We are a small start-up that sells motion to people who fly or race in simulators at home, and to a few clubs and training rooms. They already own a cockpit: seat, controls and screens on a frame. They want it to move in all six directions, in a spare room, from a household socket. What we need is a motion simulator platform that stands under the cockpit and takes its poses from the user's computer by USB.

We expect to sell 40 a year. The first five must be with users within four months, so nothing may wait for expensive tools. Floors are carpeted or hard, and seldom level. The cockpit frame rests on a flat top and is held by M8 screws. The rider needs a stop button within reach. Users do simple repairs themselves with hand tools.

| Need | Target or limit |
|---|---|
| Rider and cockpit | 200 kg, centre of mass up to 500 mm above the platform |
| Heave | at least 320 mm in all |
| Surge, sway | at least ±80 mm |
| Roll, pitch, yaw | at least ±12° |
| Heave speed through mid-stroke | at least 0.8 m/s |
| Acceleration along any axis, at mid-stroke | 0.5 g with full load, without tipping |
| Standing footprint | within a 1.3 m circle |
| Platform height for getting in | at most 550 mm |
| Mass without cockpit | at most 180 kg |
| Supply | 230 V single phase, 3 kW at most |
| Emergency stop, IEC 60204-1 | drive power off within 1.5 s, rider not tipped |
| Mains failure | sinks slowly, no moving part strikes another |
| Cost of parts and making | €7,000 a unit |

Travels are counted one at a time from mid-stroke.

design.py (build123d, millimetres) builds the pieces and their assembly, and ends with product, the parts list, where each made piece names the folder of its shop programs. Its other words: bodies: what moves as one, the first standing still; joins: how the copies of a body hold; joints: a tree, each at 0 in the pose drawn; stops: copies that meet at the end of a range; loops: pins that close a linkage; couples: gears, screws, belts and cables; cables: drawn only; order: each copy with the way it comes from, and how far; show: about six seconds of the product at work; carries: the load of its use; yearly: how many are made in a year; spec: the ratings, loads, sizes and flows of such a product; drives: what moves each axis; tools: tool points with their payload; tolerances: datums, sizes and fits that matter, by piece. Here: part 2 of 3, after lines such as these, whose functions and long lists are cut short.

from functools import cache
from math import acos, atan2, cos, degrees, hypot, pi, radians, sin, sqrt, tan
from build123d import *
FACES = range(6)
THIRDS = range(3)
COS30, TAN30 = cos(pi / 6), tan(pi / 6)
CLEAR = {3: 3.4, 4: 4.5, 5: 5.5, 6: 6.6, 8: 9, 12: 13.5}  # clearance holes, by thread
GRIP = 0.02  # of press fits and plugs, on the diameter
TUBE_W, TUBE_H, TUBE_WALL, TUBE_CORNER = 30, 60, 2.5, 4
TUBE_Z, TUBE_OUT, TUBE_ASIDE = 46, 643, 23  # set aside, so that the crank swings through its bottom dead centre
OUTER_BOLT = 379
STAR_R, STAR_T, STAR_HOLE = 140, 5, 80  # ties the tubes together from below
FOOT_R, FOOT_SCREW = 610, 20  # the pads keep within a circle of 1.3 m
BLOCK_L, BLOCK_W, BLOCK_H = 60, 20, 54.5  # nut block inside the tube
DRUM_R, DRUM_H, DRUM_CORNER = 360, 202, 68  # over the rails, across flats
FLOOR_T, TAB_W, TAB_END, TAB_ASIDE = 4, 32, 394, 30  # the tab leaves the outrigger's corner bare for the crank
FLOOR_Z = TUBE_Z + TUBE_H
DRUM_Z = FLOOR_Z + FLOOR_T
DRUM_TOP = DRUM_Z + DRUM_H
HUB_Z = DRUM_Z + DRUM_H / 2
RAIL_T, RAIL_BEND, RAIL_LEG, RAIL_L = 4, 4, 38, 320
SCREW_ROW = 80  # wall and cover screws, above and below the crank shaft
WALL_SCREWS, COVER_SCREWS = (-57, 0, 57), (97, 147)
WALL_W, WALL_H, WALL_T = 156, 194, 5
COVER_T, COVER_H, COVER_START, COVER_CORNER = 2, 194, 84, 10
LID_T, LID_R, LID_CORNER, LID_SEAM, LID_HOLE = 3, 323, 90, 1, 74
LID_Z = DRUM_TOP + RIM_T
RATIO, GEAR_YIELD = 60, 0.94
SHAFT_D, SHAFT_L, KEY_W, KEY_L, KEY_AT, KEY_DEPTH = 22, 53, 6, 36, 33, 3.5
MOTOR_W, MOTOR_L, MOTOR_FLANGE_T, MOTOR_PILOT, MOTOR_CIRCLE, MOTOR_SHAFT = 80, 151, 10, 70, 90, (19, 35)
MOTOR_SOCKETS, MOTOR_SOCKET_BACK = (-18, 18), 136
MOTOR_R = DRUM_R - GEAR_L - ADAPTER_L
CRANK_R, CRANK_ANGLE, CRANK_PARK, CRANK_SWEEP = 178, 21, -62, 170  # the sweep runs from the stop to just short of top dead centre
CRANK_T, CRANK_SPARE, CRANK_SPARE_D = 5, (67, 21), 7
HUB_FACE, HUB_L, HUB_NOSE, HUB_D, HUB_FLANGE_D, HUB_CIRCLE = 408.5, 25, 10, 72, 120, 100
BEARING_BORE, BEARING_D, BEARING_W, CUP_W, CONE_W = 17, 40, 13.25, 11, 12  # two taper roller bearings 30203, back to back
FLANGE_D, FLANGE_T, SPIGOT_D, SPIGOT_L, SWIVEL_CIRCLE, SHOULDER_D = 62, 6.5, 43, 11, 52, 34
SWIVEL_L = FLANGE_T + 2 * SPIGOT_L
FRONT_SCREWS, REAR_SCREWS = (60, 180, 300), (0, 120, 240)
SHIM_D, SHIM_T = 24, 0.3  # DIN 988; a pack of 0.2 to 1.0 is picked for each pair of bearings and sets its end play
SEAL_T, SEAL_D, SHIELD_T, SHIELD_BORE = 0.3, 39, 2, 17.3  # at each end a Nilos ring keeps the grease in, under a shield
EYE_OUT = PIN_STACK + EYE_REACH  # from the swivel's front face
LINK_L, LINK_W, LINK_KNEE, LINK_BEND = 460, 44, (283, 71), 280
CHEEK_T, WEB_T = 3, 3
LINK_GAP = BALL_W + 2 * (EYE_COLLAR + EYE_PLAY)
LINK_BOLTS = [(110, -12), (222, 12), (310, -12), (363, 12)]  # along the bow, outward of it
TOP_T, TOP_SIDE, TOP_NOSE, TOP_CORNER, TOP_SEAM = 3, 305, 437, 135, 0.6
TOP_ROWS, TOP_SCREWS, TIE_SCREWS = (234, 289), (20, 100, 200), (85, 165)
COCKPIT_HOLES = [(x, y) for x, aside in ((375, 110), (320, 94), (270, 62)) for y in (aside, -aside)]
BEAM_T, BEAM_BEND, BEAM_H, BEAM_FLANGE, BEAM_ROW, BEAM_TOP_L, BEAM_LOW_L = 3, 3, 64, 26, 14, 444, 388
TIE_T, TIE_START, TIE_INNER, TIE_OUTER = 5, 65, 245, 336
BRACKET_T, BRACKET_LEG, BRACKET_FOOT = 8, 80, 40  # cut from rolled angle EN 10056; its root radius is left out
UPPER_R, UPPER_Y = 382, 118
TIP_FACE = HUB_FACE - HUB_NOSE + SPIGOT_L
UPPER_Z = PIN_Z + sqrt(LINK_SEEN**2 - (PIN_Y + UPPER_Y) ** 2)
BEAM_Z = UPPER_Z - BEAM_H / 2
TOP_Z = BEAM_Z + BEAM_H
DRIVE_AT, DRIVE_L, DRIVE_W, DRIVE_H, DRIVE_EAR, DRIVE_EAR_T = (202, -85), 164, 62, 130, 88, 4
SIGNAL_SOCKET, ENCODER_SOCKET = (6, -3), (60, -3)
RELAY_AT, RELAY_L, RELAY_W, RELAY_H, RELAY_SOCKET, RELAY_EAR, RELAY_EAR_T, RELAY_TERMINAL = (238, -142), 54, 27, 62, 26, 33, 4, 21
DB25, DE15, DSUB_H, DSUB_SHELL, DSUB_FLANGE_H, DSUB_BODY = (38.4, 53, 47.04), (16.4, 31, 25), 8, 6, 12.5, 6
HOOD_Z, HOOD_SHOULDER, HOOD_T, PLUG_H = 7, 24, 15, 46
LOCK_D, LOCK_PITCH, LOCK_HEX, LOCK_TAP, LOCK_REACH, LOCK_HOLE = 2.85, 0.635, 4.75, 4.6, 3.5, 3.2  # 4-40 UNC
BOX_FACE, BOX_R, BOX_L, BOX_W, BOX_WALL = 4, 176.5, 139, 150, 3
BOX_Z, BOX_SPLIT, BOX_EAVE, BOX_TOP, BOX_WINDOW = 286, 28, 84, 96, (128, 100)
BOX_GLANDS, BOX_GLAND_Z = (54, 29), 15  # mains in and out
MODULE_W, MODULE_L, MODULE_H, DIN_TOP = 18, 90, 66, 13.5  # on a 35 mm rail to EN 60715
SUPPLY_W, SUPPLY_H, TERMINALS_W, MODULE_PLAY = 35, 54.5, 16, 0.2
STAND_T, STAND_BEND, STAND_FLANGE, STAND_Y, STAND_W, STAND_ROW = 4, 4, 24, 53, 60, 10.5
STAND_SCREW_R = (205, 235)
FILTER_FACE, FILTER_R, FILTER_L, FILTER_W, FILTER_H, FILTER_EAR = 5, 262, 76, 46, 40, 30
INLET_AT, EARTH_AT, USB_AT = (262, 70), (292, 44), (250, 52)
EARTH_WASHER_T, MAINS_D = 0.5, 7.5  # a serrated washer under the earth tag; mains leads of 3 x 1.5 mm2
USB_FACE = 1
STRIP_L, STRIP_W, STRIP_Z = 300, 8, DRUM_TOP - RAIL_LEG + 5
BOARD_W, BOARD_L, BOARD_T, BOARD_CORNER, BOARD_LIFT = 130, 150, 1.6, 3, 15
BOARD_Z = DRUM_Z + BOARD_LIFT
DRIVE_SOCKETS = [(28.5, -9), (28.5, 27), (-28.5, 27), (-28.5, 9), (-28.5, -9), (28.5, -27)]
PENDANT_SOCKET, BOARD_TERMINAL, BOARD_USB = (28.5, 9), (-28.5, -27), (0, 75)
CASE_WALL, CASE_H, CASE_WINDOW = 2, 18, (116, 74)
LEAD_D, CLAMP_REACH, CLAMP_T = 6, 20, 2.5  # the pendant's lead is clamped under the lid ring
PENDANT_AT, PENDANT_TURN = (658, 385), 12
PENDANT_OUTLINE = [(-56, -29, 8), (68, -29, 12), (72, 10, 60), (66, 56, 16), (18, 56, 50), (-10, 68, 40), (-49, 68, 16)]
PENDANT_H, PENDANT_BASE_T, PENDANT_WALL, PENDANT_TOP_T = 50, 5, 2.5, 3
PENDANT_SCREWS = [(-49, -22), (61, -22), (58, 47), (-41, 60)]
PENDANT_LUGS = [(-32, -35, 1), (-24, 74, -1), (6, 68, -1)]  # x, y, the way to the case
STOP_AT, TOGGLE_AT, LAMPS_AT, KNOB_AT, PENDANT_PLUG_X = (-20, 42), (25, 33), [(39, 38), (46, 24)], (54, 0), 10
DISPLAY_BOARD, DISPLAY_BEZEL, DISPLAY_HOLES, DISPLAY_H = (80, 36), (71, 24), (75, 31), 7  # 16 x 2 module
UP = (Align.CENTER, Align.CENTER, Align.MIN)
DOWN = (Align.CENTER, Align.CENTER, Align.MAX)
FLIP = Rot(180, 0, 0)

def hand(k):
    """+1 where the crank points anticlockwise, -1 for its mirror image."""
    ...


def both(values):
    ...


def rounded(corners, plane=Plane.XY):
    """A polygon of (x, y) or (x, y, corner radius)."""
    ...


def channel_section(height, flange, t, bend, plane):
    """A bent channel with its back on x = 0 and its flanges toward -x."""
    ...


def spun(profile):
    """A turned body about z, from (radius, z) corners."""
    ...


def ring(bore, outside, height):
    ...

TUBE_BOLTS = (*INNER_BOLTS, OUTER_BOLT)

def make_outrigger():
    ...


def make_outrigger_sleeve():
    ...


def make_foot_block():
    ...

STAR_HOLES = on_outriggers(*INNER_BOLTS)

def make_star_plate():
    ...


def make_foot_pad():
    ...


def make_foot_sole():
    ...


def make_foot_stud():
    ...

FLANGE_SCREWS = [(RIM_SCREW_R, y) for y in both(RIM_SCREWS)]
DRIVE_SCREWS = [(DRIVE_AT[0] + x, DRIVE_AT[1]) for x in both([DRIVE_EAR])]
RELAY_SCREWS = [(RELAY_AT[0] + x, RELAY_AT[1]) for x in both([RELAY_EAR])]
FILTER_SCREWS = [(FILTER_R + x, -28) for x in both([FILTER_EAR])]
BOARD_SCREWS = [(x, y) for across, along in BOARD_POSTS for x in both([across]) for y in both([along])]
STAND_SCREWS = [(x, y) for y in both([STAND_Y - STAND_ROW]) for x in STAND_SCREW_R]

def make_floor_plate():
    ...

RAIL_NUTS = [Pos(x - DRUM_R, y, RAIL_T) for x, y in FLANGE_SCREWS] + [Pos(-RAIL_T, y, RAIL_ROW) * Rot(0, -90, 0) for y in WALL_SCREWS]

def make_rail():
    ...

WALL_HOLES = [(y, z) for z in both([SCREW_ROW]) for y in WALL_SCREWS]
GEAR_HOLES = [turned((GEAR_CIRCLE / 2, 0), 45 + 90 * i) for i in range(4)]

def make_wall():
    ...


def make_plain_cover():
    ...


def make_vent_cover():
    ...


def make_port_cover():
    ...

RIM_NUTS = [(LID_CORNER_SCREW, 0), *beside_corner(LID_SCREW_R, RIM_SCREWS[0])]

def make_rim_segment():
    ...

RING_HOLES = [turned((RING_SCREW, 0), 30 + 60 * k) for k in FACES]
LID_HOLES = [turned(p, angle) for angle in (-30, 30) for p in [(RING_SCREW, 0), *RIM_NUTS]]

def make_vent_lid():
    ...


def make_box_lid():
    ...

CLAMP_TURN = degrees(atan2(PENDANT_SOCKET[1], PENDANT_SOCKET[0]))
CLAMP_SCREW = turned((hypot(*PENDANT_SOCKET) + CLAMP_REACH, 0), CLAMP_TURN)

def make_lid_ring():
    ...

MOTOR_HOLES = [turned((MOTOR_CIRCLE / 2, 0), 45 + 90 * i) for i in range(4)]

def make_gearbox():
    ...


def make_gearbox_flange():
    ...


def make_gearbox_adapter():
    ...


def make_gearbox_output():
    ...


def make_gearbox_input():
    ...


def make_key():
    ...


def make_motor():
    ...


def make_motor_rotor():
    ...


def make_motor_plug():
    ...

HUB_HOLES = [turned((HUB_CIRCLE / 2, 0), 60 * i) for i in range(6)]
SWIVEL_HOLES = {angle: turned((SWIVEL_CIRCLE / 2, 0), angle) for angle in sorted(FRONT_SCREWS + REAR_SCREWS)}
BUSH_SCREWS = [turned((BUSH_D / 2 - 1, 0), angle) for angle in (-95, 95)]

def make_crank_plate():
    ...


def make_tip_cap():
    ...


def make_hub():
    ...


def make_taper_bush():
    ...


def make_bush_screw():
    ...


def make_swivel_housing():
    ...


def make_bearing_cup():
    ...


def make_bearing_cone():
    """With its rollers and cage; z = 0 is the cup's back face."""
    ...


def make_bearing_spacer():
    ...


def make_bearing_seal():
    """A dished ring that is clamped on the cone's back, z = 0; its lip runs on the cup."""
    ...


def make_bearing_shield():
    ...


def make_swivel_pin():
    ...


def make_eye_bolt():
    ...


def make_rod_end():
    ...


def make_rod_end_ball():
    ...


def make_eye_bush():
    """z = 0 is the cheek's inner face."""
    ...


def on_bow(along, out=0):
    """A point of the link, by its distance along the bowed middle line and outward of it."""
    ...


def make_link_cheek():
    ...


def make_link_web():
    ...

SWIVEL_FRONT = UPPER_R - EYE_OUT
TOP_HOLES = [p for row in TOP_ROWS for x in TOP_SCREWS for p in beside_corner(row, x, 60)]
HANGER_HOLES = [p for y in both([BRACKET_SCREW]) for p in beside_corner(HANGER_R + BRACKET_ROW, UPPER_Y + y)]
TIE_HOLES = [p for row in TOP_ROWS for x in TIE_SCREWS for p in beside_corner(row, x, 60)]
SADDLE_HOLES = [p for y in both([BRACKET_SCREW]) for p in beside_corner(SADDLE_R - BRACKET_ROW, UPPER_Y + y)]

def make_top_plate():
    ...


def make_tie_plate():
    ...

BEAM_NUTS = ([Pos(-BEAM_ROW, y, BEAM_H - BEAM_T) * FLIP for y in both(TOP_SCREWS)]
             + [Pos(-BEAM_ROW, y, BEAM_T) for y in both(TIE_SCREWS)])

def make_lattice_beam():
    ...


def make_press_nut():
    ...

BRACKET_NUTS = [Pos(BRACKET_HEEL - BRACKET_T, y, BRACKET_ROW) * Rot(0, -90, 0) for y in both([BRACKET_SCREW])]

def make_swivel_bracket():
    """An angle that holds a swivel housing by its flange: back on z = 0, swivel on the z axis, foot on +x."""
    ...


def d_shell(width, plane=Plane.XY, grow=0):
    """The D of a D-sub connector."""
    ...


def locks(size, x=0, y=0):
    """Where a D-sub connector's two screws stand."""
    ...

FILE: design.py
def lock_post(height):
    """The hexagon that a plug's thumb screw goes into; it ends under the plug's hood."""
    with BuildPart() as post:
        with BuildSketch(Plane.XY.offset(HOOD_Z)):
            RegularPolygon(LOCK_HEX / 2, 6, major_radius=False, rotation=30)
        extrude(amount=-height)
        with Locations((0, 0, HOOD_Z)):
            Hole(LOCK_D / 2, LOCK_TAP)
    return post.part


DRIVE_LOCKS = locks(DB25, *SIGNAL_SOCKET) + locks(DE15, *ENCODER_SOCKET)


def make_servo_drive():
    with BuildPart() as drive:
        Box(DRIVE_L, DRIVE_W, DRIVE_H, align=UP)
        fillet(drive.edges().filter_by(Axis.Z), 3)
        with BuildSketch():
            RectangleRounded(2 * DRIVE_EAR + 12, 18, 5)
        extrude(amount=DRIVE_EAR_T)
        with GridLocations(2 * DRIVE_EAR, 0, 2, 1):
            Hole(CLEAR[4] / 2)
        with Locations(*[(0, DRIVE_W / 2, 12 + 9 * i) for i in range(8)]):  # heat sink
            Box(DRIVE_L, 24, 6, mode=Mode.SUBTRACT)
        with BuildSketch(Plane.XY.offset(DRIVE_H)):  # display, key pad and the terminal door
            with Locations((-64, 0)):
                Rectangle(20, 46)
            with Locations((-46, 0)):
                Rectangle(11, 46)
            with Locations((24, -21)):
                Rectangle(104, 12)
        extrude(amount=-1.5, mode=Mode.SUBTRACT)
        with BuildSketch(Plane.XY.offset(DRIVE_H - 1.5)):  # four keys
            with Locations((-46, 0)), GridLocations(0, 11, 1, 4):
                RectangleRounded(7, 8, 1.5)
        extrude(amount=2.5)
        for (x, y), size in ((SIGNAL_SOCKET, DB25), (ENCODER_SOCKET, DE15)):
            extrude(d_shell(size[0], Plane((x, y, DRIVE_H))), DSUB_SHELL)
        with Locations(*[(x, y, DRIVE_H) for x, y in DRIVE_LOCKS]):
            add(lock_post(HOOD_Z))
    return drive.part


def make_shorting_relay():
    """In its screw socket."""
    with BuildPart() as relay:
        with BuildSketch():
            RectangleRounded(2 * RELAY_EAR + 10, RELAY_W, 3)
        extrude(amount=RELAY_EAR_T)
        Box(RELAY_L, RELAY_W, RELAY_SOCKET, align=UP)
        Box(28, 21, RELAY_H, align=UP)
        with GridLocations(2 * RELAY_EAR, 0, 2, 1):
            Hole(CLEAR[4] / 2)
    return relay.part


def d_plug(size):
    (width, flange, _), neck = size, PLUG_H - 8
    with BuildPart() as plug:
        extrude(d_shell(width, Plane.XY.offset(0.5), grow=0.7), HOOD_Z - 0.5)
        extrude(d_shell(width, grow=0.1), DSUB_SHELL + 0.5, mode=Mode.SUBTRACT)
        side = [(flange / 2, HOOD_Z), (flange / 2, HOOD_SHOULDER), (flange / 2 - 7, HOOD_SHOULDER), (7, neck)]
        extrude(rounded(side + [(-x, z) for x, z in reversed(side)], Plane.XZ), HOOD_T / 2, both=True)
        with Locations((0, 0, 14), (0, 0, 25)), GridLocations(0, HOOD_T, 1, 2):  # grips
            Box(width / 2, 1, 7, mode=Mode.SUBTRACT)
        with Locations((0, 0, neck)):  # ribbed strain relief
            Cylinder(4, PLUG_H - neck, align=UP)
        with Locations(*[(0, 0, neck + 1 + 2.5 * i) for i in range(3)]):
            Cylinder(5, 1.5, align=UP)
        with Locations(*locks(size)):
            Hole(LOCK_HOLE / 2)
    return plug.part


def make_thumb_screw():
    tip, top = HOOD_Z - LOCK_REACH, HOOD_SHOULDER + 16
    return spun([(0, tip), (LOCK_D / 2, tip), (LOCK_D / 2, HOOD_SHOULDER), (2.8, HOOD_SHOULDER), (2.8, top, 1), (0, top)])


@cache
def d_socket():
    with BuildPart() as socket:
        Box(DB25[0] + 1, DSUB_H + 3, DSUB_BODY, align=DOWN)
        Box(DB25[1], DSUB_FLANGE_H, 1, align=DOWN)
        with Locations(*locks(DB25)):
            Cylinder(2.9, DSUB_BODY, align=DOWN)
        extrude(d_shell(DB25[0]), DSUB_SHELL)
    return socket.part


def make_board_socket():
    with BuildPart() as socket:
        add(d_socket())
        with Locations(*locks(DB25)):
            add(lock_post(HOOD_Z))
    return socket.part


def make_pendant_socket():
    with BuildPart() as socket:
        add(d_socket())
        with Locations(*locks(DB25)):
            Hole(LOCK_D / 2)
    return socket.part


def make_jack_post():
    """Holds the pendant's socket to the wall, and takes the plug's thumb screw."""
    with BuildPart() as post:
        add(lock_post(HOOD_Z - SOCKET_WALL))
        with Locations((0, 0, SOCKET_WALL)):
            Cylinder(LOCK_D / 2, SOCKET_WALL + LOCK_TAP, align=DOWN)
    return post.part


def make_lead_clamp():
    """A screw-on strap; the lead runs along z."""
    with BuildPart() as clamp:
        with BuildSketch():
            SlotCenterPoint((CLAMP_REACH / 2, 0), (CLAMP_REACH, 0), 9)
        extrude(amount=-CLAMP_T)
        Cylinder(LEAD_D / 2 + 1.5, 8, align=DOWN)
        Hole(LEAD_D / 2)
        with Locations((CLAMP_REACH, 0)):
            Hole(CLEAR[4] / 2)
    return clamp.part


def make_controller_board():
    with BuildPart() as board:
        with BuildSketch():
            RectangleRounded(BOARD_W, BOARD_L, BOARD_CORNER)
        extrude(amount=BOARD_T)
        with Locations(*BOARD_SCREWS, *[p for place in (*DRIVE_SOCKETS, PENDANT_SOCKET) for p in locks(DB25, *place)]):
            Hole(3.2 / 2)
    return board.part


def make_controller_cover():
    with BuildPart() as cover:
        with BuildSketch():
            RectangleRounded(BOARD_W + 1 + 2 * CASE_WALL, BOARD_L + 1 + 2 * CASE_WALL, BOARD_CORNER + CASE_WALL)
        extrude(amount=CASE_H)
        with BuildSketch():
            RectangleRounded(BOARD_W + 1, BOARD_L + 1, BOARD_CORNER)
        extrude(amount=CASE_H - CASE_WALL, mode=Mode.SUBTRACT)
        with Locations(*BOARD_SCREWS):
            Cylinder(3.7, CASE_H, align=UP)
            Hole(CLEAR[3] / 2)
        with BuildSketch():
            RectangleRounded(*CASE_WINDOW, 3)
        extrude(amount=CASE_H, mode=Mode.SUBTRACT)
        with Locations(BOARD_USB):
            Box(15, 10, CASE_H - CASE_WALL - 1, align=UP, mode=Mode.SUBTRACT)
    return cover.part


def make_board_post():
    with BuildPart() as post:
        with BuildSketch():
            RegularPolygon(5.5 / 2, 6, major_radius=False)
        extrude(amount=BOARD_LIFT)
        Cylinder(3 / 2, FLOOR_T, align=DOWN)
        with Locations((0, 0, BOARD_LIFT)):
            Cylinder(3 / 2, 9, align=DOWN, mode=Mode.SUBTRACT)
    return post.part


def make_board_terminal():
    with BuildPart() as terminal:
        Box(41, 10, 12, align=UP)
        with Locations((0, 0, 12)), GridLocations(5, 0, 8, 1):
            Cylinder(1.5, 1, align=DOWN, mode=Mode.SUBTRACT)
    return terminal.part


def make_box_stand():
    height = BOX_Z - DRUM_Z
    with BuildPart() as stand:
        extrude(channel_section(height, STAND_FLANGE, STAND_T, STAND_BEND, Plane.XZ), STAND_W / 2, both=True)
        with Locations(*STAND_TAPS):
            Cylinder(4 / 2, 4 * STAND_T, mode=Mode.SUBTRACT)
    return stand.part


STAND_MID = sum(STAND_SCREW_R) / 2
STAND_TAPS = [(-STAND_ROW, r - STAND_MID, z) for z in (0, BOX_Z - DRUM_Z) for r in STAND_SCREW_R]
BOX_SCREWS = [(r - BOX_R, y) for r, y in STAND_SCREWS]
MODULE_PITCH = MODULE_W + MODULE_PLAY
FASCIA_W = SUPPLY_W + 3 * MODULE_PITCH
SUPPLY_AT = (SUPPLY_W - FASCIA_W) / 2
TIMER_AT, CONTACTOR_AT, BREAKER_AT = [(FASCIA_W - MODULE_W) / 2 - i * MODULE_PITCH for i in (2, 1, 0)]
TERMINALS_AT = (FASCIA_W + TERMINALS_W) / 2 + MODULE_PLAY
BOX_LIP = 10


def make_box_base():
    inner = (BOX_L - 2 * BOX_WALL, BOX_W - 2 * BOX_WALL)
    with BuildPart() as base:
        with BuildSketch():
            RectangleRounded(BOX_L, BOX_W, 2)
        extrude(amount=BOX_SPLIT)
        Box(*inner, BOX_SPLIT + BOX_LIP, align=UP)
        with Locations((0, 0, BOX_SPLIT + BOX_LIP - 3)):  # catches for the hood
            Box(40, inner[1] + 1, 2, align=UP)
        with Locations((0, 0, BOX_WALL)):
            Box(inner[0] - 3, inner[1] - 3, BOX_EAVE, align=UP, mode=Mode.SUBTRACT)
        extrude(rounded([(-13.5, 1), (13.5, 1), (13.5, DIN_TOP - 1), (17.5, DIN_TOP - 1), (17.5, DIN_TOP), (-17.5, DIN_TOP),
                         (-17.5, DIN_TOP - 1), (-13.5, DIN_TOP - 1)], Plane.XZ.offset(48)), -111)
        with Locations(*[(x, y, BOX_WALL) for x, y in BOX_SCREWS]):
            Hole(CLEAR[4] / 2)
        with Locations(*GLAND_PLANES):
            Cylinder(16 / 2, 12, mode=Mode.SUBTRACT)
    return base.part


GLAND_PLANES = [Pos(x, BOX_W / 2, BOX_GLAND_Z) * Rot(-90, 0, 0) for x in BOX_GLANDS] + [Pos(-BOX_L / 2, SUPPLY_AT, BOX_GLAND_Z) * Rot(0, -90, 0)]


def vault(inset, bottom):
    """The side of the hood, under its arched top."""
    with BuildSketch(Plane.XZ) as side:
        with BuildLine():
            ThreePointArc((-BOX_L / 2, BOX_EAVE - inset), (0, BOX_TOP - inset), (BOX_L / 2, BOX_EAVE - inset))
            Polyline((BOX_L / 2, BOX_EAVE - inset), (BOX_L / 2, bottom), (-BOX_L / 2, bottom), (-BOX_L / 2, BOX_EAVE - inset))
        make_face()
    return side.sketch


def make_box_hood():
    inner, fascia = (BOX_L - 2 * BOX_WALL, BOX_W - 2 * BOX_WALL), DIN_TOP + MODULE_H - 14
    with BuildPart() as room:
        extrude(vault(BOX_WALL, 0), inner[1] / 2, both=True)
        Box(*inner, BOX_TOP, align=UP, mode=Mode.INTERSECT)
        with Locations((0, 0, fascia)):
            Box(inner[0], BOX_WINDOW[1] + 4, BOX_TOP, align=UP, mode=Mode.SUBTRACT)
    with BuildPart() as hood:
        extrude(vault(0, BOX_SPLIT), BOX_W / 2, both=True)
        fillet(hood.edges().filter_by(Axis.Z), 2)
        add(room.part, mode=Mode.SUBTRACT)
        with Locations((0, 0, fascia + 2)):
            Box(*BOX_WINDOW, BOX_TOP, align=UP, mode=Mode.SUBTRACT)
        Box(45.4, FASCIA_W + 2 * MODULE_PLAY, BOX_TOP, align=UP, mode=Mode.SUBTRACT)
        with Locations((0, 0, BOX_SPLIT + BOX_LIP - 3)):
            Box(41, inner[1] + 1.4, 2.5, align=UP, mode=Mode.SUBTRACT)
    return hood.part


def make_box_window():
    pocket = (22 - BOX_WINDOW[0] / 2, 0, BOX_EAVE - 3)
    with BuildPart() as window:
        extrude(vault(0.5, BOX_SPLIT), BOX_WINDOW[1] / 2, both=True)
        extrude(vault(2.5, BOX_SPLIT), BOX_WINDOW[1] / 2, both=True, mode=Mode.SUBTRACT)
        with Locations(pocket):  # finger pocket
            Box(20, 40, BOX_TOP, align=UP)
            with Locations((0, 0, 2)):
                Box(16, 36, BOX_TOP, align=UP, mode=Mode.SUBTRACT)
        extrude(vault(0.5, BOX_SPLIT), BOX_WINDOW[1], both=True, mode=Mode.INTERSECT)
        Box(BOX_WINDOW[0], BOX_W, BOX_TOP + 1, align=UP, mode=Mode.INTERSECT)
    return window.part


def din_module(width, shoulder, height):
    """A device that clips on the 35 mm rail; z = 0 is the rail's top."""
    side = [(17.6, 0), (17.6, -1), (17, -1), (17.6, -3), (MODULE_L / 2, -3), (MODULE_L / 2, shoulder), (22.5, shoulder), (22.5, height)]
    with BuildPart() as module:
        extrude(rounded(side + [(-x, z) for x, z in reversed(side)], Plane.XZ), width / 2, both=True)
        with Locations(*[(x, 0, shoulder) for x in both([33])]):  # terminal screws
            Cylinder(2.5, 2, align=DOWN, mode=Mode.SUBTRACT)
    return module.part


def make_contactor():
    return din_module(MODULE_W, MODULE_H - 18, MODULE_H)


def make_timer_relay():
    with BuildPart() as timer:
        add(make_contactor())
        with Locations((0, 0, MODULE_H)):
            with Locations((-14, 0), (-5, 2), (4, 0)):  # dials
                Cylinder(3, 1, align=UP)
                Box(0.8, 5, 1, align=UP, mode=Mode.SUBTRACT)
            with Locations((15, -3), (15, 3)):  # lamps
                Cylinder(1.5, 1, align=UP)
    return timer.part


def make_circuit_breaker():
    with BuildPart() as breaker:
        add(make_contactor())
        with Locations(Pos(0, 0, MODULE_H - 3) * Rot(0, 35, 0)):  # toggle
            Cylinder(7, MODULE_W - 6, rotation=(90, 0, 0))
            Box(4, MODULE_W - 6, 14, align=UP)
    return breaker.part


def make_mains_filter():
    with BuildPart() as case:
        with BuildSketch():
            RectangleRounded(FILTER_L, FILTER_W, 4)
        extrude(amount=FILTER_H)
        with BuildSketch():
            with Locations((0, FILTER_SCREWS[0][1])):
                RectangleRounded(2 * FILTER_EAR + 12, 14, 3)
        extrude(amount=2)
        with Locations(*[(x - FILTER_R, y) for x, y in FILTER_SCREWS]):
            Hole(CLEAR[4] / 2)
    return case.part


def make_earth_tag():
    with BuildPart() as tag:
        add(ring(4.3, 10, 1))
        with Locations((0, 10, 0)):
            Box(5, 12, 4, align=UP)
    return tag.part


def make_light_strip():
    with BuildPart() as strip:
        Box(STRIP_L, STRIP_W, 0.6, align=UP)
        with GridLocations(STRIP_L / 12, 0, 12, 1):
            Box(3.5, 3, 2, align=UP)
    return strip.part


def make_gland():
    with BuildPart() as gland:
        add(spun([(4.2, -8), (8, -8), (8, 0), (7.6, 0), (7.6, 5.5), (10.6, 5.5), (10.6, 19), (7.6, 25), (4.2, 25)]))
        with BuildSketch():
            RegularPolygon(19 / 2, 6, major_radius=False)
            Circle(4.2, mode=Mode.SUBTRACT)
        extrude(amount=3.5)
    return gland.part


def make_usb_socket():
    with BuildPart() as socket:
        add(spun([(0, -20), (8, -20), (8, 0), (11, 0), (11, 3), (0, 3)]))
        with Locations((0, 0, 3)):
            Box(8.5, 7.8, 9, align=DOWN, mode=Mode.SUBTRACT)
    return socket.part


# ---------------------------------------------------------------- pendant

PANEL_Z = PENDANT_H - PENDANT_TOP_T
DISPLAY_SCREWS = [(x / 2, y / 2) for x in both(DISPLAY_HOLES[:1]) for y in both(DISPLAY_HOLES[1:])]
PENDANT_FRONT = PENDANT_OUTLINE[0][1]
SOCKET_WALL = 2  # under the jack posts
PENDANT_SOCKET_AT = (PENDANT_PLUG_X, PENDANT_FRONT + SOCKET_WALL, PENDANT_H / 2)
TONGUE_W, TONGUE_T, TONGUE_H = DB25[0] + 2, 5, (PENDANT_H - DSUB_FLANGE_H) / 2 - PENDANT_BASE_T - 0.3  # closes the wall under the socket
PILOT = {2.2: 1.8, 2.9: 2.3}  # for tapping screws


def make_pendant_shell():
    with BuildSketch() as room:
        add(rounded(PENDANT_OUTLINE))
        offset(amount=-PENDANT_WALL)
    with BuildPart() as shell:
        extrude(rounded(PENDANT_OUTLINE, Plane.XY.offset(PENDANT_BASE_T)), PENDANT_H - PENDANT_BASE_T)
        chamfer(shell.edges().group_by(Axis.Z)[-1], 2)
        extrude(room.sketch, PANEL_Z, mode=Mode.SUBTRACT)
        with Locations(*[(x, y, PENDANT_BASE_T) for x, y in PENDANT_SCREWS]):
            Cylinder(5, PANEL_Z - PENDANT_BASE_T, align=UP)
            Cylinder(PILOT[2.9] / 2, 10, align=UP, mode=Mode.SUBTRACT)
        with Locations(*[(x, y, PENDANT_H - DISPLAY_H) for x, y in DISPLAY_SCREWS]):
            Cylinder(3.2, DISPLAY_H - PENDANT_TOP_T, align=UP)
            Cylinder(PILOT[2.2] / 2, 5.8, align=UP, mode=Mode.SUBTRACT)
        with Locations((0, 0, PENDANT_H)):
            Box(DISPLAY_BEZEL[0] + 0.8, DISPLAY_BEZEL[1] + 0.8, DISPLAY_H, align=DOWN, mode=Mode.SUBTRACT)
        for place, d in ((STOP_AT, 22.4), (TOGGLE_AT, 6.4), (KNOB_AT, 7.4), *[(lamp, 5.2) for lamp in LAMPS_AT]):
            with Locations(place):
                Hole(d / 2)
        with Locations((*PENDANT_SOCKET_AT[:2], PENDANT_BASE_T)):  # the socket slides up the front wall, in a flat seat
            Box(TONGUE_W + 0.4, 2 * TONGUE_T, TONGUE_H + DSUB_FLANGE_H - 0.5, align=UP, mode=Mode.SUBTRACT)
            Box(DB25[1] + 1, TONGUE_T, TONGUE_H + DSUB_FLANGE_H + 1, align=(Align.CENTER, Align.MIN, Align.MIN), mode=Mode.SUBTRACT)
        with Locations(Pos(*PENDANT_SOCKET_AT) * Rot(90, 0, 0)), Locations(*locks(DB25)):
            Cylinder(LOCK_HOLE / 2, 2 * TONGUE_T, mode=Mode.SUBTRACT)
    return shell.part


def make_pendant_base():
    with BuildPart() as base:
        extrude(rounded(PENDANT_OUTLINE), PENDANT_BASE_T)
        with BuildSketch():
            for x, y, inward in PENDANT_LUGS:
                SlotCenterPoint((x, y + 6 * inward), (x, y), 14)
        extrude(amount=PENDANT_BASE_T - 1)
        with Locations((PENDANT_PLUG_X, PENDANT_FRONT + TONGUE_T / 2, PENDANT_BASE_T)):
            Box(TONGUE_W, TONGUE_T, TONGUE_H, align=UP)
        with Locations(*[lug[:2] for lug in PENDANT_LUGS]):
            Hole(CLEAR[6] / 2)
        with Locations(*PENDANT_SCREWS):
            Hole(3.3 / 2)
            Cylinder(3.2, 2.6, align=UP, mode=Mode.SUBTRACT)
    return base.part


def make_display():
    with BuildPart() as display:
        Box(*DISPLAY_BOARD, 1.6, align=DOWN)
        Box(*DISPLAY_BEZEL, DISPLAY_H, align=UP)
        with Locations((0, 0, DISPLAY_H)):
            Box(64.5, 15, 0.6, align=DOWN, mode=Mode.SUBTRACT)
        with Locations((-12, 6, -1.6)):  # serial adapter
            Box(42, 19, 9, align=DOWN)
        with Locations(*DISPLAY_SCREWS):
            Hole(2.5 / 2)
    return display.part


def make_stop_button():
    with BuildPart() as button:
        add(spun([(0, -28), (10, -28), (10, -14), (11, -14), (11, 0), (14.5, 0), (14.5, 10), (12, 11), (12, 16), (20, 20), (20, 28, 1.5),
                  (17, 28), (16.5, 27.5), (0, 30)]))
        with Locations((0, 0, 19)), PolarLocations(20, 48):  # knurled rim
            Box(0.8, 1, 7, align=UP, mode=Mode.SUBTRACT)
    return button.part


def make_encoder():
    with BuildPart() as encoder:
        Box(12, 13, 7, align=DOWN)
        Cylinder(7 / 2, 7, align=UP)
        Cylinder(6 / 2, 18, align=UP)
    return encoder.part


def make_knob():
    with BuildPart() as knob:
        add(spun([(6.3, 0), (7.5, 0), (7, 16, 1.5), (0, 16), (0, 14), (3 - GRIP, 14), (3 - GRIP, 4), (6.3, 4)]))
        with Locations((0, 0, 5)), PolarLocations(7.6, 12):  # flutes
            Cylinder(1, 12, align=UP, mode=Mode.SUBTRACT)
    return knob.part


def make_toggle_switch():
    with BuildPart() as switch:
        add(spun([(0, -3), (3, -3), (3, 5), (1.3, 5), (1.65, 13.5), (0, 14.8)]))
        with Locations((0, 0, -3)):
            Box(13, 8, 10, align=DOWN)
            Box(10, 0.8, 15.1, align=DOWN)
    return switch.part


def make_lamp():
    with BuildPart() as lamp:
        add(spun([(0, 0), (2.9, 0), (2.9, 1), (2.5, 1), (2.5, 8.6, 2.4), (0, 8.6)]))
        Box(3, 0.5, 4, align=DOWN)
    return lamp.part


# ---------------------------------------------------------------- standard parts

CAP_HEAD = {3: (5.5, 2.5), 4: (7, 3), 5: (8.5, 4), 6: (10, 5), 8: (13, 6)}  # ISO 4762: head, socket
NUT = {5: (8, 4.7, 6.2), 6: (10, 5.2, 7), 8: (13, 6.8, 9.2), 16: (24, 10.5, 16)}  # lock nuts: flats, hexagon, overall
WASHER_T = 1.6  # ISO 7089 M8


@cache
def cap_screw(d, length):
    head, socket = CAP_HEAD[d]
    with BuildPart() as screw:
        add(spun([(0, -length), (d / 2 - 0.5, -length), (d / 2, 0.5 - length), (d / 2, 0), (head / 2, 0), (head / 2, 0.9 * d), (head / 2 - 0.1 * d, d), (0, d)]))
        with BuildSketch(Plane.XY.offset(d)):
            RegularPolygon(socket / 2, 6, major_radius=False)
        extrude(amount=-0.55 * d, mode=Mode.SUBTRACT)
    return screw.part


def hexagon_blank(flats, height):
    r, cut = flats / 2, flats * (1 / COS30 - 1) / 2
    with BuildPart() as blank:
        with BuildSketch():
            RegularPolygon(r, 6, major_radius=False)
        extrude(amount=height)
        add(spun([(0, 0), (r - 0.1, 0), (r + 2 * cut, cut), (r + 2 * cut, height - cut), (r - 0.1, height), (0, height)]), mode=Mode.INTERSECT)
    return blank.part


def nut(d, flats, height, overall=None):
    with BuildPart() as body:
        add(hexagon_blank(flats, height))
        if overall:
            add(spun([(0, height), (0.47 * flats, height), (0.4 * flats, overall), (0, overall)]))
        Hole(d / 2)
    return body.part


def tapping_screw(d, length, head, height):
    return spun([(0, -length), (d / 4, -length), (d / 2, 1.2 - length), (d / 2, 0), (head / 2, 0), (head / 2, height, height / 2), (0, height)])


# ---------------------------------------------------------------- places

OUTWARD = Plane.YZ.location  # z outward, x along the face, y up


def face(k):
    return Rot(0, 0, 60 * k)


def outrigger(k):
    return face(k) * Pos(0, -hand(k) * TUBE_ASIDE)


def corner(k):
    return Rot(0, 0, 60 * k + 30)


def third(i):
    """The frame of one corner of the top frame."""
    return Rot(0, 0, 120 * i - 30)


def shaft(k, out):
    return face(k) * Pos(out, 0, HUB_Z) * OUTWARD


def crank(k, out=HUB_FACE):
    return shaft(k, out) * Rot(0, 0, 90 + hand(k) * (CRANK_ANGLE - 90))


def lower_swivel(k):
    return crank(k, TIP_FACE) * Pos(CRANK_R, 0, 0)


def upper_swivel(k):
    return face(k) * Pos(SWIVEL_FRONT, -hand(k) * UPPER_Y, UPPER_Z) * OUTWARD * Rot(0, 0, 90)


def point(place, *at):
    return (place * Pos(*(at or (0, 0, 0)))).position


def way(place, *direction):
    return point(place, *(direction or (0, 0, 1))) - place.position


SWIVELS = [lower_swivel(k) for k in FACES] + [upper_swivel(k) for k in FACES]


def eye(i):
    """The centre of a rod end: x along its shank, z along the bolt through the link, head upward."""
    low, high, out = point(SWIVELS[i % 6], 0, 0, EYE_OUT), point(SWIVELS[i % 6 + 6], 0, 0, EYE_OUT), way(SWIVELS[i])
    return Plane(high if i >= 6 else low, out, out.cross(high - low) * -hand(i)).location


EYES = [eye(i) for i in range(12)]

def link(k):
    """x from the lower eye to the upper, y toward the bow."""
    along = EYES[k + 6].position - EYES[k].position
    return Plane(EYES[k].position, along, along.cross(way(SWIVELS[k]))).location


def cross_bolts(k):
    return [Plane(point(link(k), *on_bow(*bolt), 0), way(EYES[k], 1, 0, 0), way(EYES[k])).location for bolt in LINK_BOLTS]


def beams(i):
    side = Rot(0, 0, 120 * i + 30)
    return [side * Pos(TOP_ROWS[1] + BEAM_ROW, 0, BEAM_Z), side * Pos(TOP_ROWS[0] - BEAM_ROW, 0, BEAM_Z) * Rot(0, 0, 180)]


def drive(k):
    return face(k) * Pos(*DRIVE_AT, DRUM_Z)


def motor_plugs(k):
    return [face(k) * Pos(MOTOR_R - MOTOR_SOCKET_BACK, y, HUB_Z + MOTOR_W / 2) for y in MOTOR_SOCKETS]


def strip(k):
    return face(k) * Pos(DRUM_R - RAIL_T, 0, STRIP_Z) * OUTWARD * FLIP


def each(places, frames):
    return [frame * place for frame in frames for place in places]


def at(points, z=0, turn=Rot(0, 0, 0)):
    return [Pos(*p, z) * turn for p in points]


ALL_FACES, ALL_CORNERS, ALL_THIRDS = [face(k) for k in FACES], [corner(k) for k in FACES], [third(i) for i in THIRDS]
BEAMS = [place for i in THIRDS for place in beams(i)]
OUTRIGGERS, CRANKS = [outrigger(k) for k in FACES], [crank(k) for k in FACES]
COVERS = each([Pos((DRUM_R - DRUM_CORNER) / COS30, 0, HUB_Z)], ALL_CORNERS)
VENTED, PLAIN, PORTED = (0, 1, 2, 4), 3, 5
BOX = face(BOX_FACE) * Pos(BOX_R, 0, BOX_Z)
BOARD = Pos(0, 0, BOARD_Z)
BOARD_SOCKETS = at([*DRIVE_SOCKETS, PENDANT_SOCKET], BOARD_Z + BOARD_T + DSUB_BODY)
PENDANT = Pos(*PENDANT_AT, 0) * Rot(0, 0, PENDANT_TURN)
PENDANT_PLUG = PENDANT * Pos(*PENDANT_SOCKET_AT) * Rot(90, 0, 0)
CHEEK_OUT = LINK_GAP / 2 + CHEEK_T
FLANGE_FRONT, FLANGE_BACK = -SPIGOT_L, -SPIGOT_L - FLANGE_T
BEARINGS = each([Pos(0, 0, -BEARING_W), Pos(0, 0, BEARING_W - SWIVEL_L) * FLIP], SWIVELS)
RAILS = each([Pos(DRUM_R, 0, DRUM_Z), Pos(DRUM_R, 0, DRUM_TOP) * FLIP], ALL_FACES)
SWIVEL_ENDS = each([Pos(0, 0, 0), Pos(0, 0, -SWIVEL_L) * FLIP], SWIVELS)
SIGNAL_PLUGS = [drive(k) * Pos(*SIGNAL_SOCKET, DRIVE_H) for k in FACES] + BOARD_SOCKETS + [PENDANT_PLUG]
ENCODER_PLUGS = [drive(k) * Pos(*ENCODER_SOCKET, DRIVE_H) for k in FACES]
BRACKETS = each([Pos(0, 0, FLANGE_FRONT), Pos(0, 0, FLANGE_BACK) * Rot(0, 180, 0)], SWIVELS[6:])

PLACES = {
    "Star plate": [Pos(0, 0, TUBE_Z - STAR_T)],
    "Star nut": at(STAR_HOLES, TUBE_Z - STAR_T, FLIP),
    "Outrigger": each([Pos(0, 0, TUBE_Z + TUBE_H / 2)], OUTRIGGERS),
    "Foot block": each([Pos(FOOT_R, 0, FLOOR_Z - TUBE_WALL)], OUTRIGGERS),
    "Foot screw": each([Pos(FOOT_R + x, 0, FLOOR_Z) for x in both([FOOT_SCREW])], OUTRIGGERS),
    "Foot pad": each([Pos(FOOT_R, 0, 0)], OUTRIGGERS),
    "Foot sole": each([Pos(FOOT_R, 0, 0)], OUTRIGGERS),
    "Foot stud": each([Pos(FOOT_R, 0, 0)], OUTRIGGERS),
    "Foot nut": each([Pos(FOOT_R, 0, FLOOR_Z - TUBE_WALL - BLOCK_H) * FLIP], OUTRIGGERS),
    "Floor plate": [Pos(0, 0, FLOOR_Z)],
    "Outrigger sleeve": each([Pos(r, 0, TUBE_Z) for r in TUBE_BOLTS], OUTRIGGERS),
    "Outrigger bolt": each([Pos(r, 0, DRUM_Z) for r in TUBE_BOLTS], OUTRIGGERS),
    "Outrigger washer": each([Pos(OUTER_BOLT, 0, TUBE_Z) * FLIP], OUTRIGGERS),
    "Outrigger nut": each([Pos(OUTER_BOLT, 0, TUBE_Z - WASHER_T) * FLIP], OUTRIGGERS),
    "Rail": RAILS,
    "Rail nut": each(RAIL_NUTS, RAILS),
    "Floor screw, thread lock": each(at(FLANGE_SCREWS, FLOOR_Z, FLIP), ALL_FACES),
    "Wall": [shaft(k, DRUM_R) for k in FACES],
    "Wall screw, thread lock": each(at(WALL_HOLES, WALL_T), [shaft(k, DRUM_R) for k in FACES]),
    "Vent cover": [COVERS[k] for k in VENTED],
    "Plain cover": [COVERS[PLAIN]],
    "Port cover": [COVERS[PORTED]],
    "Cover screw": each(at([(y, z) for y in both(COVER_SCREWS) for z in both([SCREW_ROW])], COVER_T), [shaft(k, DRUM_R) for k in FACES]),
    "Rim segment": each([Pos(0, 0, DRUM_TOP)], ALL_CORNERS),
    "Rim nut": each(at(RIM_NUTS, DRUM_TOP, FLIP), ALL_CORNERS),
    "Rim screw, thread lock": each(at(FLANGE_SCREWS, LID_Z), ALL_FACES),
    "Vent lid": [face(k) * Pos(0, 0, LID_Z) for k in (0, 2)],
    "Box lid": [face(BOX_FACE) * Pos(0, 0, LID_Z)],
    "Lid ring": [Pos(0, 0, DRUM_TOP)],
    "Ring nut": at(RING_HOLES, DRUM_TOP, FLIP),
    "Lead clamp": [Pos(*PENDANT_SOCKET, DRUM_TOP) * Rot(0, 0, CLAMP_TURN)],
    "Clamp screw": at([CLAMP_SCREW], DRUM_TOP - CLAMP_T, FLIP),
    "Lid screw": each(at(LID_HOLES, LID_Z + LID_T), ALL_FACES[::2]),
    "Gearbox": [shaft(k, DRUM_R) for k in FACES],
    "Gearbox flange": [shaft(k, DRUM_R) for k in FACES],
    "Gearbox adapter": [shaft(k, MOTOR_R) for k in FACES],
    "Gearbox input": [shaft(k, MOTOR_R) for k in FACES],
    "Gearbox output": [crank(k, DRUM_R) for k in FACES],
    "Gearbox screw, thread lock": each(at(GEAR_HOLES, WALL_T), [shaft(k, DRUM_R) for k in FACES]),
    "Motor": [shaft(k, MOTOR_R) for k in FACES],
    "Motor rotor": [shaft(k, MOTOR_R) for k in FACES],
    "Motor screw, thread lock": each(at(MOTOR_HOLES, -MOTOR_FLANGE_T, FLIP), [shaft(k, MOTOR_R) for k in FACES]),
    "Motor plug": [p for k in FACES for p in motor_plugs(k)],
    "Shaft key": [crank(k, DRUM_R + KEY_AT) * Pos(SHAFT_D / 2 - KEY_DEPTH, 0, 0) * Rot(0, 90, 0) for k in FACES],
    "Hub": CRANKS,
    "Taper bush": CRANKS,
    "Bush screw": each(at(BUSH_SCREWS, -4), CRANKS),
    "Crank plate": each([Pos(0, 0, -HUB_NOSE), Pos(0, 0, -HUB_NOSE - FLANGE_T - CRANK_T)], CRANKS),
    "Hub screw": each(at(HUB_HOLES, CRANK_T - HUB_NOSE), CRANKS),
    "Hub nut": each(at(HUB_HOLES, -HUB_NOSE - FLANGE_T - CRANK_T, FLIP), CRANKS),
    "Tip cap": each([Pos(0, 0, FLANGE_FRONT + CRANK_T), Pos(0, 0, FLANGE_BACK - 2 * CRANK_T)], SWIVELS[:6]),
    "Tip screw, thread lock": each(at([SWIVEL_HOLES[a] for a in FRONT_SCREWS], FLANGE_FRONT + 2 * CRANK_T)
                                   + at([SWIVEL_HOLES[a] for a in REAR_SCREWS], FLANGE_BACK - 2 * CRANK_T, FLIP), SWIVELS[:6]),
    "Swivel housing": SWIVELS,
    "Bearing cup": BEARINGS,
    "Bearing cone": BEARINGS,
    "Bearing spacer": each([Pos(0, 0, CONE_W - SWIVEL_L)], SWIVELS),
    "Bearing shim": each([Pos(0, 0, -CONE_W - SHIM_T)], SWIVELS),
    "Bearing seal": SWIVEL_ENDS,
    "Bearing shield": each([Pos(0, 0, SEAL_T)], SWIVEL_ENDS),
    "Swivel pin, thread lock": SWIVELS,
    "Rod end": EYES,
    "Rod end ball": EYES,
    "Eye bolt": each([Pos(0, 0, CHEEK_OUT) * FLIP], EYES),
    "Eye nut": each([Pos(0, 0, -CHEEK_OUT) * FLIP], EYES),
    "Link cheek": each([Pos(0, 0, LINK_GAP / 2), Pos(0, 0, -CHEEK_OUT)], [link(k) for k in FACES]),
    "Eye bush": [link(k) * Pos(x, 0, side * LINK_GAP / 2) * Rot(90 + 90 * side, 0, 0) for k in FACES for side in (1, -1) for x in (0, LINK_L)],
    "Link web": [link(k) for k in FACES],
    "Link spacer": [p * Pos(0, 0, -LINK_GAP / 2) for k in FACES for p in cross_bolts(k)],
    "Link screw": [p * Pos(0, 0, CHEEK_OUT) for k in FACES for p in cross_bolts(k)],
    "Link nut": [p * Pos(0, 0, -CHEEK_OUT) * FLIP for k in FACES for p in cross_bolts(k)],
    "Tie plate": each([Pos(0, 0, BEAM_Z - TIE_T)], ALL_THIRDS),
    "Tie screw, thread lock": each(at(TIE_HOLES, BEAM_Z - TIE_T, FLIP), ALL_THIRDS),
    "Lattice beam": BEAMS,
    "Beam nut": each(BEAM_NUTS, BEAMS),
    "Swivel bracket": BRACKETS,
    "Bracket bolt": each(at(SADDLE_HOLES, BEAM_Z - TIE_T, FLIP), ALL_THIRDS) + each(at(HANGER_HOLES, TOP_Z + TOP_T), ALL_THIRDS),
    "Bracket nut": each(BRACKET_NUTS, BRACKETS),
    "Bracket screw, thread lock": each(at([SWIVEL_HOLES[a] for a in FRONT_SCREWS], FLANGE_FRONT + BRACKET_T)
                          + at([SWIVEL_HOLES[a] for a in REAR_SCREWS], FLANGE_BACK - BRACKET_T, FLIP), SWIVELS[6:]),
    "Top plate": each([Pos(0, 0, TOP_Z)], ALL_THIRDS),
    "Cockpit nut": each(at(COCKPIT_HOLES, TOP_Z, FLIP), ALL_THIRDS),
    "Top screw, thread lock": each(at(TOP_HOLES, TOP_Z + TOP_T), ALL_THIRDS),
    "Servo drive": [drive(k) for k in FACES],
    "Drive screw": each(at(DRIVE_SCREWS, DRUM_Z + DRIVE_EAR_T), ALL_FACES),
    "Shorting relay": each([Pos(*RELAY_AT, DRUM_Z)], ALL_FACES),
    "Relay screw": each(at(RELAY_SCREWS, DRUM_Z + RELAY_EAR_T), ALL_FACES),
    "Encoder plug": ENCODER_PLUGS,
    "Encoder plug screw": each(at(locks(DE15)), ENCODER_PLUGS),
    "Signal plug": SIGNAL_PLUGS,
    "Signal plug screw": each(at(locks(DB25)), SIGNAL_PLUGS),
    "Board post": at(BOARD_SCREWS, DRUM_Z),
    "Controller board": [BOARD],
    "Board socket": BOARD_SOCKETS,
    "Board terminal": at([BOARD_TERMINAL], BOARD_Z + BOARD_T),
    "Controller cover": [BOARD * Pos(0, 0, BOARD_T)],
    "Board screw": at(BOARD_SCREWS, BOARD_Z + BOARD_T + CASE_H),
    "Box stand": [face(BOX_FACE) * Pos(STAND_MID, side * STAND_Y, DRUM_Z) * Rot(0, 0, side * 90) for side in (-1, 1)],
    "Stand screw": each(at(STAND_SCREWS, FLOOR_Z, FLIP), [face(BOX_FACE)]),
    "Consumer unit base": [BOX],
    "Consumer unit hood": [BOX],
    "Consumer unit window": [BOX],
    "Box screw": each(at(BOX_SCREWS, BOX_WALL), [BOX]),
    "Power supply": [BOX * Pos(0, SUPPLY_AT, DIN_TOP)],
    "Timer relay": [BOX * Pos(0, TIMER_AT, DIN_TOP)],
    "Contactor": [BOX * Pos(0, CONTACTOR_AT, DIN_TOP)],
    "Circuit breaker": [BOX * Pos(0, BREAKER_AT, DIN_TOP)],
    "Terminal block": [BOX * Pos(0, TERMINALS_AT, DIN_TOP)],
    "Cable gland": each(GLAND_PLANES, [BOX]) + [face(FILTER_FACE) * Pos(*INLET_AT, FLOOR_Z) * FLIP],
    "Mains filter": [face(FILTER_FACE) * Pos(FILTER_R, 0, DRUM_Z)],
    "Filter screw": each(at(FILTER_SCREWS, DRUM_Z + 2), [face(FILTER_FACE)]),
    "Earth washer": [face(FILTER_FACE) * Pos(*EARTH_AT, DRUM_Z)],
    "Earth tag": [face(FILTER_FACE) * Pos(*EARTH_AT, DRUM_Z + EARTH_WASHER_T)],
    "Earth screw": [face(FILTER_FACE) * Pos(*EARTH_AT, DRUM_Z + EARTH_WASHER_T + 1)],
    "USB socket": [face(USB_FACE) * Pos(*USB_AT, FLOOR_Z) * FLIP],
    "Light strip": [strip(k) for k in FACES],
    "Pendant shell": [PENDANT],
    "Pendant base": [PENDANT],
    "Pendant screw": each(at(PENDANT_SCREWS, 2.6, FLIP), [PENDANT]),
    "Display": [PENDANT * Pos(0, 0, PENDANT_H - DISPLAY_H)],
    "Display screw": each(at(DISPLAY_SCREWS, PENDANT_H - DISPLAY_H - 1.6, FLIP), [PENDANT]),
    "Stop button": [PENDANT * Pos(*STOP_AT, PENDANT_H)],
    "Stop button nut": [PENDANT * Pos(*STOP_AT, PANEL_Z) * FLIP],
    "Toggle switch": [PENDANT * Pos(*TOGGLE_AT, PENDANT_H)],
    "Toggle nut": [PENDANT * Pos(*TOGGLE_AT, PENDANT_H)],
    "Green lamp": [PENDANT * Pos(*LAMPS_AT[0], PANEL_Z - 1)],
    "Red lamp": [PENDANT * Pos(*LAMPS_AT[1], PANEL_Z - 1)],
    "Menu encoder": [PENDANT * Pos(*KNOB_AT, PANEL_Z)],
    "Encoder nut": [PENDANT * Pos(*KNOB_AT, PENDANT_H)],
    "Knob": [PENDANT * Pos(*KNOB_AT, PENDANT_H + 1)],
    "Pendant socket": [PENDANT_PLUG],
    "Jack post": each(at(locks(DB25)), [PENDANT_PLUG]),
}


def placed(name, piece):
    return [place * piece for place in PLACES[name]]


if __name__ == "__main__":
    frame_screw, small_screw, press_nut = cap_screw(8, 16), cap_screw(4, 8), make_press_nut()
    thumb_screw, lamp = make_thumb_screw(), make_lamp()
    assembly = Compound(children=[
        *placed("Floor plate", make_floor_plate()),  # Floor plate
        *placed("Star plate", make_star_plate()),  # Star plate
        *placed("Star nut", press_nut),  # Star nut
        *placed("Outrigger", make_outrigger()),  # Outrigger
        *placed("Foot block", make_foot_block()),  # Foot block
        *placed("Foot screw", frame_screw),  # Foot screw
        *placed("Foot pad", make_foot_pad()),  # Foot pad
        *placed("Foot sole", make_foot_sole()),  # Foot sole
        *placed("Foot stud", make_foot_stud()),  # Foot stud
        *placed("Foot nut", nut(12, 18, 10.8)),  # Foot nut
        *placed("Outrigger sleeve", make_outrigger_sleeve()),  # Outrigger sleeve
        *placed("Outrigger bolt", cap_screw(8, 75)),  # Outrigger bolt
        *placed("Outrigger washer", ring(8.4, 16, WASHER_T)),  # Outrigger washer
        *placed("Outrigger nut", nut(8, *NUT[8])),  # Outrigger nut
        *placed("Rail", make_rail()),  # Rail
        *placed("Rail nut", press_nut),  # Rail nut
        *placed("Floor screw, thread lock", frame_screw),  # Floor screw, thread lock
        *placed("Wall", make_wall()),  # Wall
        *placed("Wall screw, thread lock", frame_screw),  # Wall screw, thread lock
        *placed("Vent cover", make_vent_cover()),  # Vent cover
        *placed("Plain cover", make_plain_cover()),  # Plain cover
        *placed("Port cover", make_port_cover()),  # Port cover
        *placed("Cover screw", small_screw),  # Cover screw
        *placed("Rim segment", make_rim_segment()),  # Rim segment
        *placed("Rim nut", press_nut),  # Rim nut
        *placed("Rim screw, thread lock", frame_screw),  # Rim screw, thread lock
        *placed("Vent lid", make_vent_lid()),  # Vent lid
        *placed("Box lid", make_box_lid()),  # Box lid
        *placed("Lid ring", make_lid_ring()),  # Lid ring
        *placed("Ring nut", press_nut),  # Ring nut
        *placed("Lead clamp", make_lead_clamp()),  # Lead clamp
        *placed("Clamp screw", cap_screw(4, 6)),  # Clamp screw
        *placed("Lid screw", frame_screw),  # Lid screw
        *placed("Gearbox", make_gearbox()),  # Gearbox
        *placed("Gearbox flange", make_gearbox_flange()),  # Gearbox flange
        *placed("Gearbox adapter", make_gearbox_adapter()),  # Gearbox adapter
        *placed("Gearbox input", make_gearbox_input()),  # Gearbox input
        *placed("Gearbox output", make_gearbox_output()),  # Gearbox output
        *placed("Gearbox screw, thread lock", frame_screw),  # Gearbox screw, thread lock
        *placed("Motor", make_motor()),  # Motor
        *placed("Motor rotor", make_motor_rotor()),  # Motor rotor
        *placed("Motor screw, thread lock", cap_screw(5, 20)),  # Motor screw, thread lock
        *placed("Motor plug", make_motor_plug()),  # Motor plug
        *placed("Shaft key", make_key()),  # Shaft key
        *placed("Hub", make_hub()),  # Hub
        *placed("Taper bush", make_taper_bush()),  # Taper bush
        *placed("Bush screw", make_bush_screw()),  # Bush screw
        *placed("Crank plate", make_crank_plate()),  # Crank plate
        *placed("Hub screw", cap_screw(6, 25)),  # Hub screw
        *placed("Hub nut", nut(6, *NUT[6])),  # Hub nut
        *placed("Tip cap", make_tip_cap()),  # Tip cap
        *placed("Tip screw, thread lock", cap_screw(5, 16)),  # Tip screw, thread lock
        *placed("Swivel housing", make_swivel_housing()),  # Swivel housing
        *placed("Bearing cup", make_bearing_cup()),  # Bearing cup
        *placed("Bearing cone", make_bearing_cone()),  # Bearing cone
        *placed("Bearing spacer", make_bearing_spacer()),  # Bearing spacer
        *placed("Bearing shim", ring(BEARING_BORE + 0.05, SHIM_D, SHIM_T)),  # Bearing shim
        *placed("Bearing seal", make_bearing_seal()),  # Bearing seal
        *placed("Bearing shield", make_bearing_shield()),  # Bearing shield
        *placed("Swivel pin, thread lock", make_swivel_pin()),  # Swivel pin, thread lock
        *placed("Rod end", make_rod_end()),  # Rod end
        *placed("Rod end ball", make_rod_end_ball()),  # Rod end ball
        *placed("Eye bolt", make_eye_bolt()),  # Eye bolt
        *placed("Eye nut", nut(16, *NUT[16])),  # Eye nut
        *placed("Link cheek", make_link_cheek()),  # Link cheek
        *placed("Eye bush", make_eye_bush()),  # Eye bush
        *placed("Link web", make_link_web()),  # Link web
        *placed("Link spacer", ring(5.3, 8, LINK_GAP)),  # Link spacer
        *placed("Link screw", cap_screw(5, 40)),  # Link screw
        *placed("Link nut", nut(5, *NUT[5])),  # Link nut
        *placed("Tie plate", make_tie_plate()),  # Tie plate
        *placed("Tie screw, thread lock", frame_screw),  # Tie screw, thread lock
        *placed("Lattice beam", make_lattice_beam()),  # Lattice beam
        *placed("Beam nut", press_nut),  # Beam nut
        *placed("Swivel bracket", make_swivel_bracket()),  # Swivel bracket
        *placed("Bracket bolt", cap_screw(8, 25)),  # Bracket bolt
        *placed("Bracket nut", nut(8, *NUT[8])),  # Bracket nut
        *placed("Bracket screw, thread lock", cap_screw(5, 14)),  # Bracket screw, thread lock
        *placed("Top plate", make_top_plate()),  # Top plate
        *placed("Cockpit nut", press_nut),  # Cockpit nut
        *placed("Top screw, thread lock", frame_screw),  # Top screw, thread lock
        *placed("Servo drive", make_servo_drive()),  # Servo drive
        *placed("Drive screw", small_screw),  # Drive screw
        *placed("Shorting relay", make_shorting_relay()),  # Shorting relay
        *placed("Relay screw", small_screw),  # Relay screw
        *placed("Encoder plug", d_plug(DE15)),  # Encoder plug
        *placed("Encoder plug screw", thumb_screw),  # Encoder plug screw
        *placed("Signal plug", d_plug(DB25)),  # Signal plug
        *placed("Signal plug screw", thumb_screw),  # Signal plug screw
        *placed("Board post", make_board_post()),  # Board post
        *placed("Controller board", make_controller_board()),  # Controller board
        *placed("Board socket", make_board_socket()),  # Board socket
        *placed("Board terminal", make_board_terminal()),  # Board terminal
        *placed("Controller cover", make_controller_cover()),  # Controller cover
        *placed("Board screw", cap_screw(3, 25)),  # Board screw
        *placed("Box stand", make_box_stand()),  # Box stand
        *placed("Stand screw", small_screw),  # Stand screw
        *placed("Consumer unit base", make_box_base()),  # Consumer unit base
        *placed("Consumer unit hood", make_box_hood()),  # Consumer unit hood
        *placed("Consumer unit window", make_box_window()),  # Consumer unit window
        *placed("Box screw", small_screw),  # Box screw
        *placed("Power supply", din_module(SUPPLY_W, SUPPLY_H - 10, SUPPLY_H)),  # Power supply
        *placed("Timer relay", make_timer_relay()),  # Timer relay
        *placed("Contactor", make_contactor()),  # Contactor
        *placed("Circuit breaker", make_circuit_breaker()),  # Circuit breaker
        *placed("Terminal block", din_module(TERMINALS_W, 26, 34)),  # Terminal block
        *placed("Cable gland", make_gland()),  # Cable gland
        *placed("Mains filter", make_mains_filter()),  # Mains filter
        *placed("Filter screw", small_screw),  # Filter screw
        *placed("Earth washer", ring(4.3, 8, EARTH_WASHER_T)),  # Earth washer
        *placed("Earth tag", make_earth_tag()),  # Earth tag
        *placed("Earth screw", small_screw),  # Earth screw
        *placed("USB socket", make_usb_socket()),  # USB socket
        *placed("Light strip", make_light_strip()),  # Light strip
        *placed("Pendant shell", make_pendant_shell()),  # Pendant shell
        *placed("Pendant base", make_pendant_base()),  # Pendant base
        *placed("Pendant screw", tapping_screw(2.9, 9.5, 5.6, 2.2)),  # Pendant screw
        *placed("Display", make_display()),  # Display
        *placed("Display screw", tapping_screw(2.2, 6.5, 4.2, 1.8)),  # Display screw
        *placed("Stop button", make_stop_button()),  # Stop button
        *placed("Stop button nut", ring(22, 29, 6)),  # Stop button nut
        *placed("Toggle switch", make_toggle_switch()),  # Toggle switch
        *placed("Toggle nut", nut(6, 10, 3)),  # Toggle nut
        *placed("Green lamp", lamp),  # Green lamp
        *placed("Red lamp", lamp),  # Red lamp
        *placed("Menu encoder", make_encoder()),  # Menu encoder
        *placed("Encoder nut", nut(7, 10, 2)),  # Encoder nut
        *placed("Knob", make_knob()),  # Knob
        *placed("Pendant socket", make_pendant_socket()),  # Pendant socket
        *placed("Jack post", make_jack_post()),  # Jack post
    ])


# ---------------------------------------------------------------- copies by name

def names(name, k=0, of=1):
    """The k-th share of a piece's copies."""
    count = len(PLACES[name]) // of
    return [f"{name}-{k * count + i + 1}" for i in range(count)]


def share(pieces, k, of):
    return [copy for name in pieces for copy in names(name, k, of)]


def xyz(vector):
    return [round(v, 4) for v in vector]


def place_of(copy):
    name, _, number = copy.rpartition("-")
    return PLACES[name][int(number) - 1]


# ---------------------------------------------------------------- pieces

BLACK, BRIGHT = "black paint", "zinc steel"


def made(name, material="mild steel S235", finish=BLACK):
    return {name: {"folder": name.split(",")[0].lower().replace(" ", "_"), "material": material, "finish": finish}}


def standard(size, *pieces):
    return {name: {"bought": size, "finish": BRIGHT} for name in pieces}


def unit(what, finish, grams, material="steel", threads=()):
    return {"bought": what, "finish": finish, "grams": grams, "material": material, **({"threads": list(threads)} if threads else {})}


def thread(d, pitch, start, end, male=False):
    return {"male": male, "d": d, "pitch": pitch, "from": list(start), "to": list(end)}


def lock_threads(places, top=HOOD_Z, depth=LOCK_TAP):
    return [thread(LOCK_D, LOCK_PITCH, (*p, top), (*p, top - depth)) for p in places]


GEARBOX = f"planetary gearbox, 90 mm flange, two stages, {RATIO}:1, 160 N m rated, 480 N m at most, with clamp hub"
MOTOR = "AC servo motor 80ST-M02430, 230 V 750 W, 2.4 N m rated, 7 N m peak, 3000 rpm, with 2500-line encoder"
TAPER_HUB = "bolt-on taper hub with taper clamp bush 1210, bore 22"
BEARING = "taper roller bearing 30203, 17 x 40 x 13.25, greased"
ROD_END = "rod end SI16 T/K, M16 female, PTFE lined"
LEVELLING_FOOT = "levelling foot M12 x 50, pad 70 with rubber sole"
ENCLOSURE = "consumer unit enclosure, 6 modules, with DIN rail"
SIGNAL_PLUG, ENCODER_PLUG = "D-sub plug DB25 with hood and thumb screws", "D-sub plug DE15 with hood and thumb screws"
THUMB_THREAD = [thread(LOCK_D, LOCK_PITCH, (0, 0, HOOD_Z - LOCK_REACH), (0, 0, HOOD_Z + 1), True)]
STEEL_PLATES = ["Floor plate", "Star plate", "Outrigger", "Rail", "Wall", "Vent cover", "Plain cover", "Port cover", "Rim segment",
                "Vent lid", "Box lid", "Lid ring", "Crank plate", "Tip cap", "Link cheek", "Link web", "Tie plate", "Lattice beam",
                "Top plate", "Box stand"]
NUTS_IN = {"Star nut": "Star plate", "Rail nut": "Rail", "Rim nut": "Rim segment", "Ring nut": "Lid ring", "Beam nut": "Lattice beam",
           "Cockpit nut": "Top plate"}

PIECES = {
    **{name: piece for plate in STEEL_PLATES for name, piece in made(plate).items()},
    **made("Swivel bracket", "structural steel S355"),
    **made("Outrigger sleeve", finish="blackened steel"),
    **made("Foot block", "aluminium 6061-T6", "black anodised"),
    **made("Swivel housing", "free-cutting steel 11SMnPb30", "blackened steel"),
    **made("Bearing spacer", "free-cutting steel 11SMnPb30", "blackened steel"),
    **made("Bearing shield", "spring steel", "blackened steel"),
    **made("Swivel pin, thread lock", "alloy steel 42CrMo4", "blackened steel"),
    **made("Eye bolt", "alloy steel 42CrMo4", "blackened steel"),
    **made("Eye bush", "free-cutting steel 11SMnPb30", "blackened steel"),
    **made("Controller board", "FR4", "green"),
    **made("Controller cover", "PETG", "black plastic"),
    **made("Pendant shell", "PETG", "#2a2a2e plastic"),
    **made("Pendant base", "PETG", "#2a2a2e plastic"),
    **standard("ISO4762 M8x16", "Foot screw", "Lid screw", "Floor screw, thread lock", "Wall screw, thread lock", "Rim screw, thread lock",
               "Tie screw, thread lock", "Top screw, thread lock", "Gearbox screw, thread lock"),
    **standard("ISO4762 M4x8", "Cover screw", "Drive screw", "Relay screw", "Stand screw", "Box screw", "Filter screw", "Earth screw"),
    **standard("ISO4762 M4x6", "Clamp screw"),
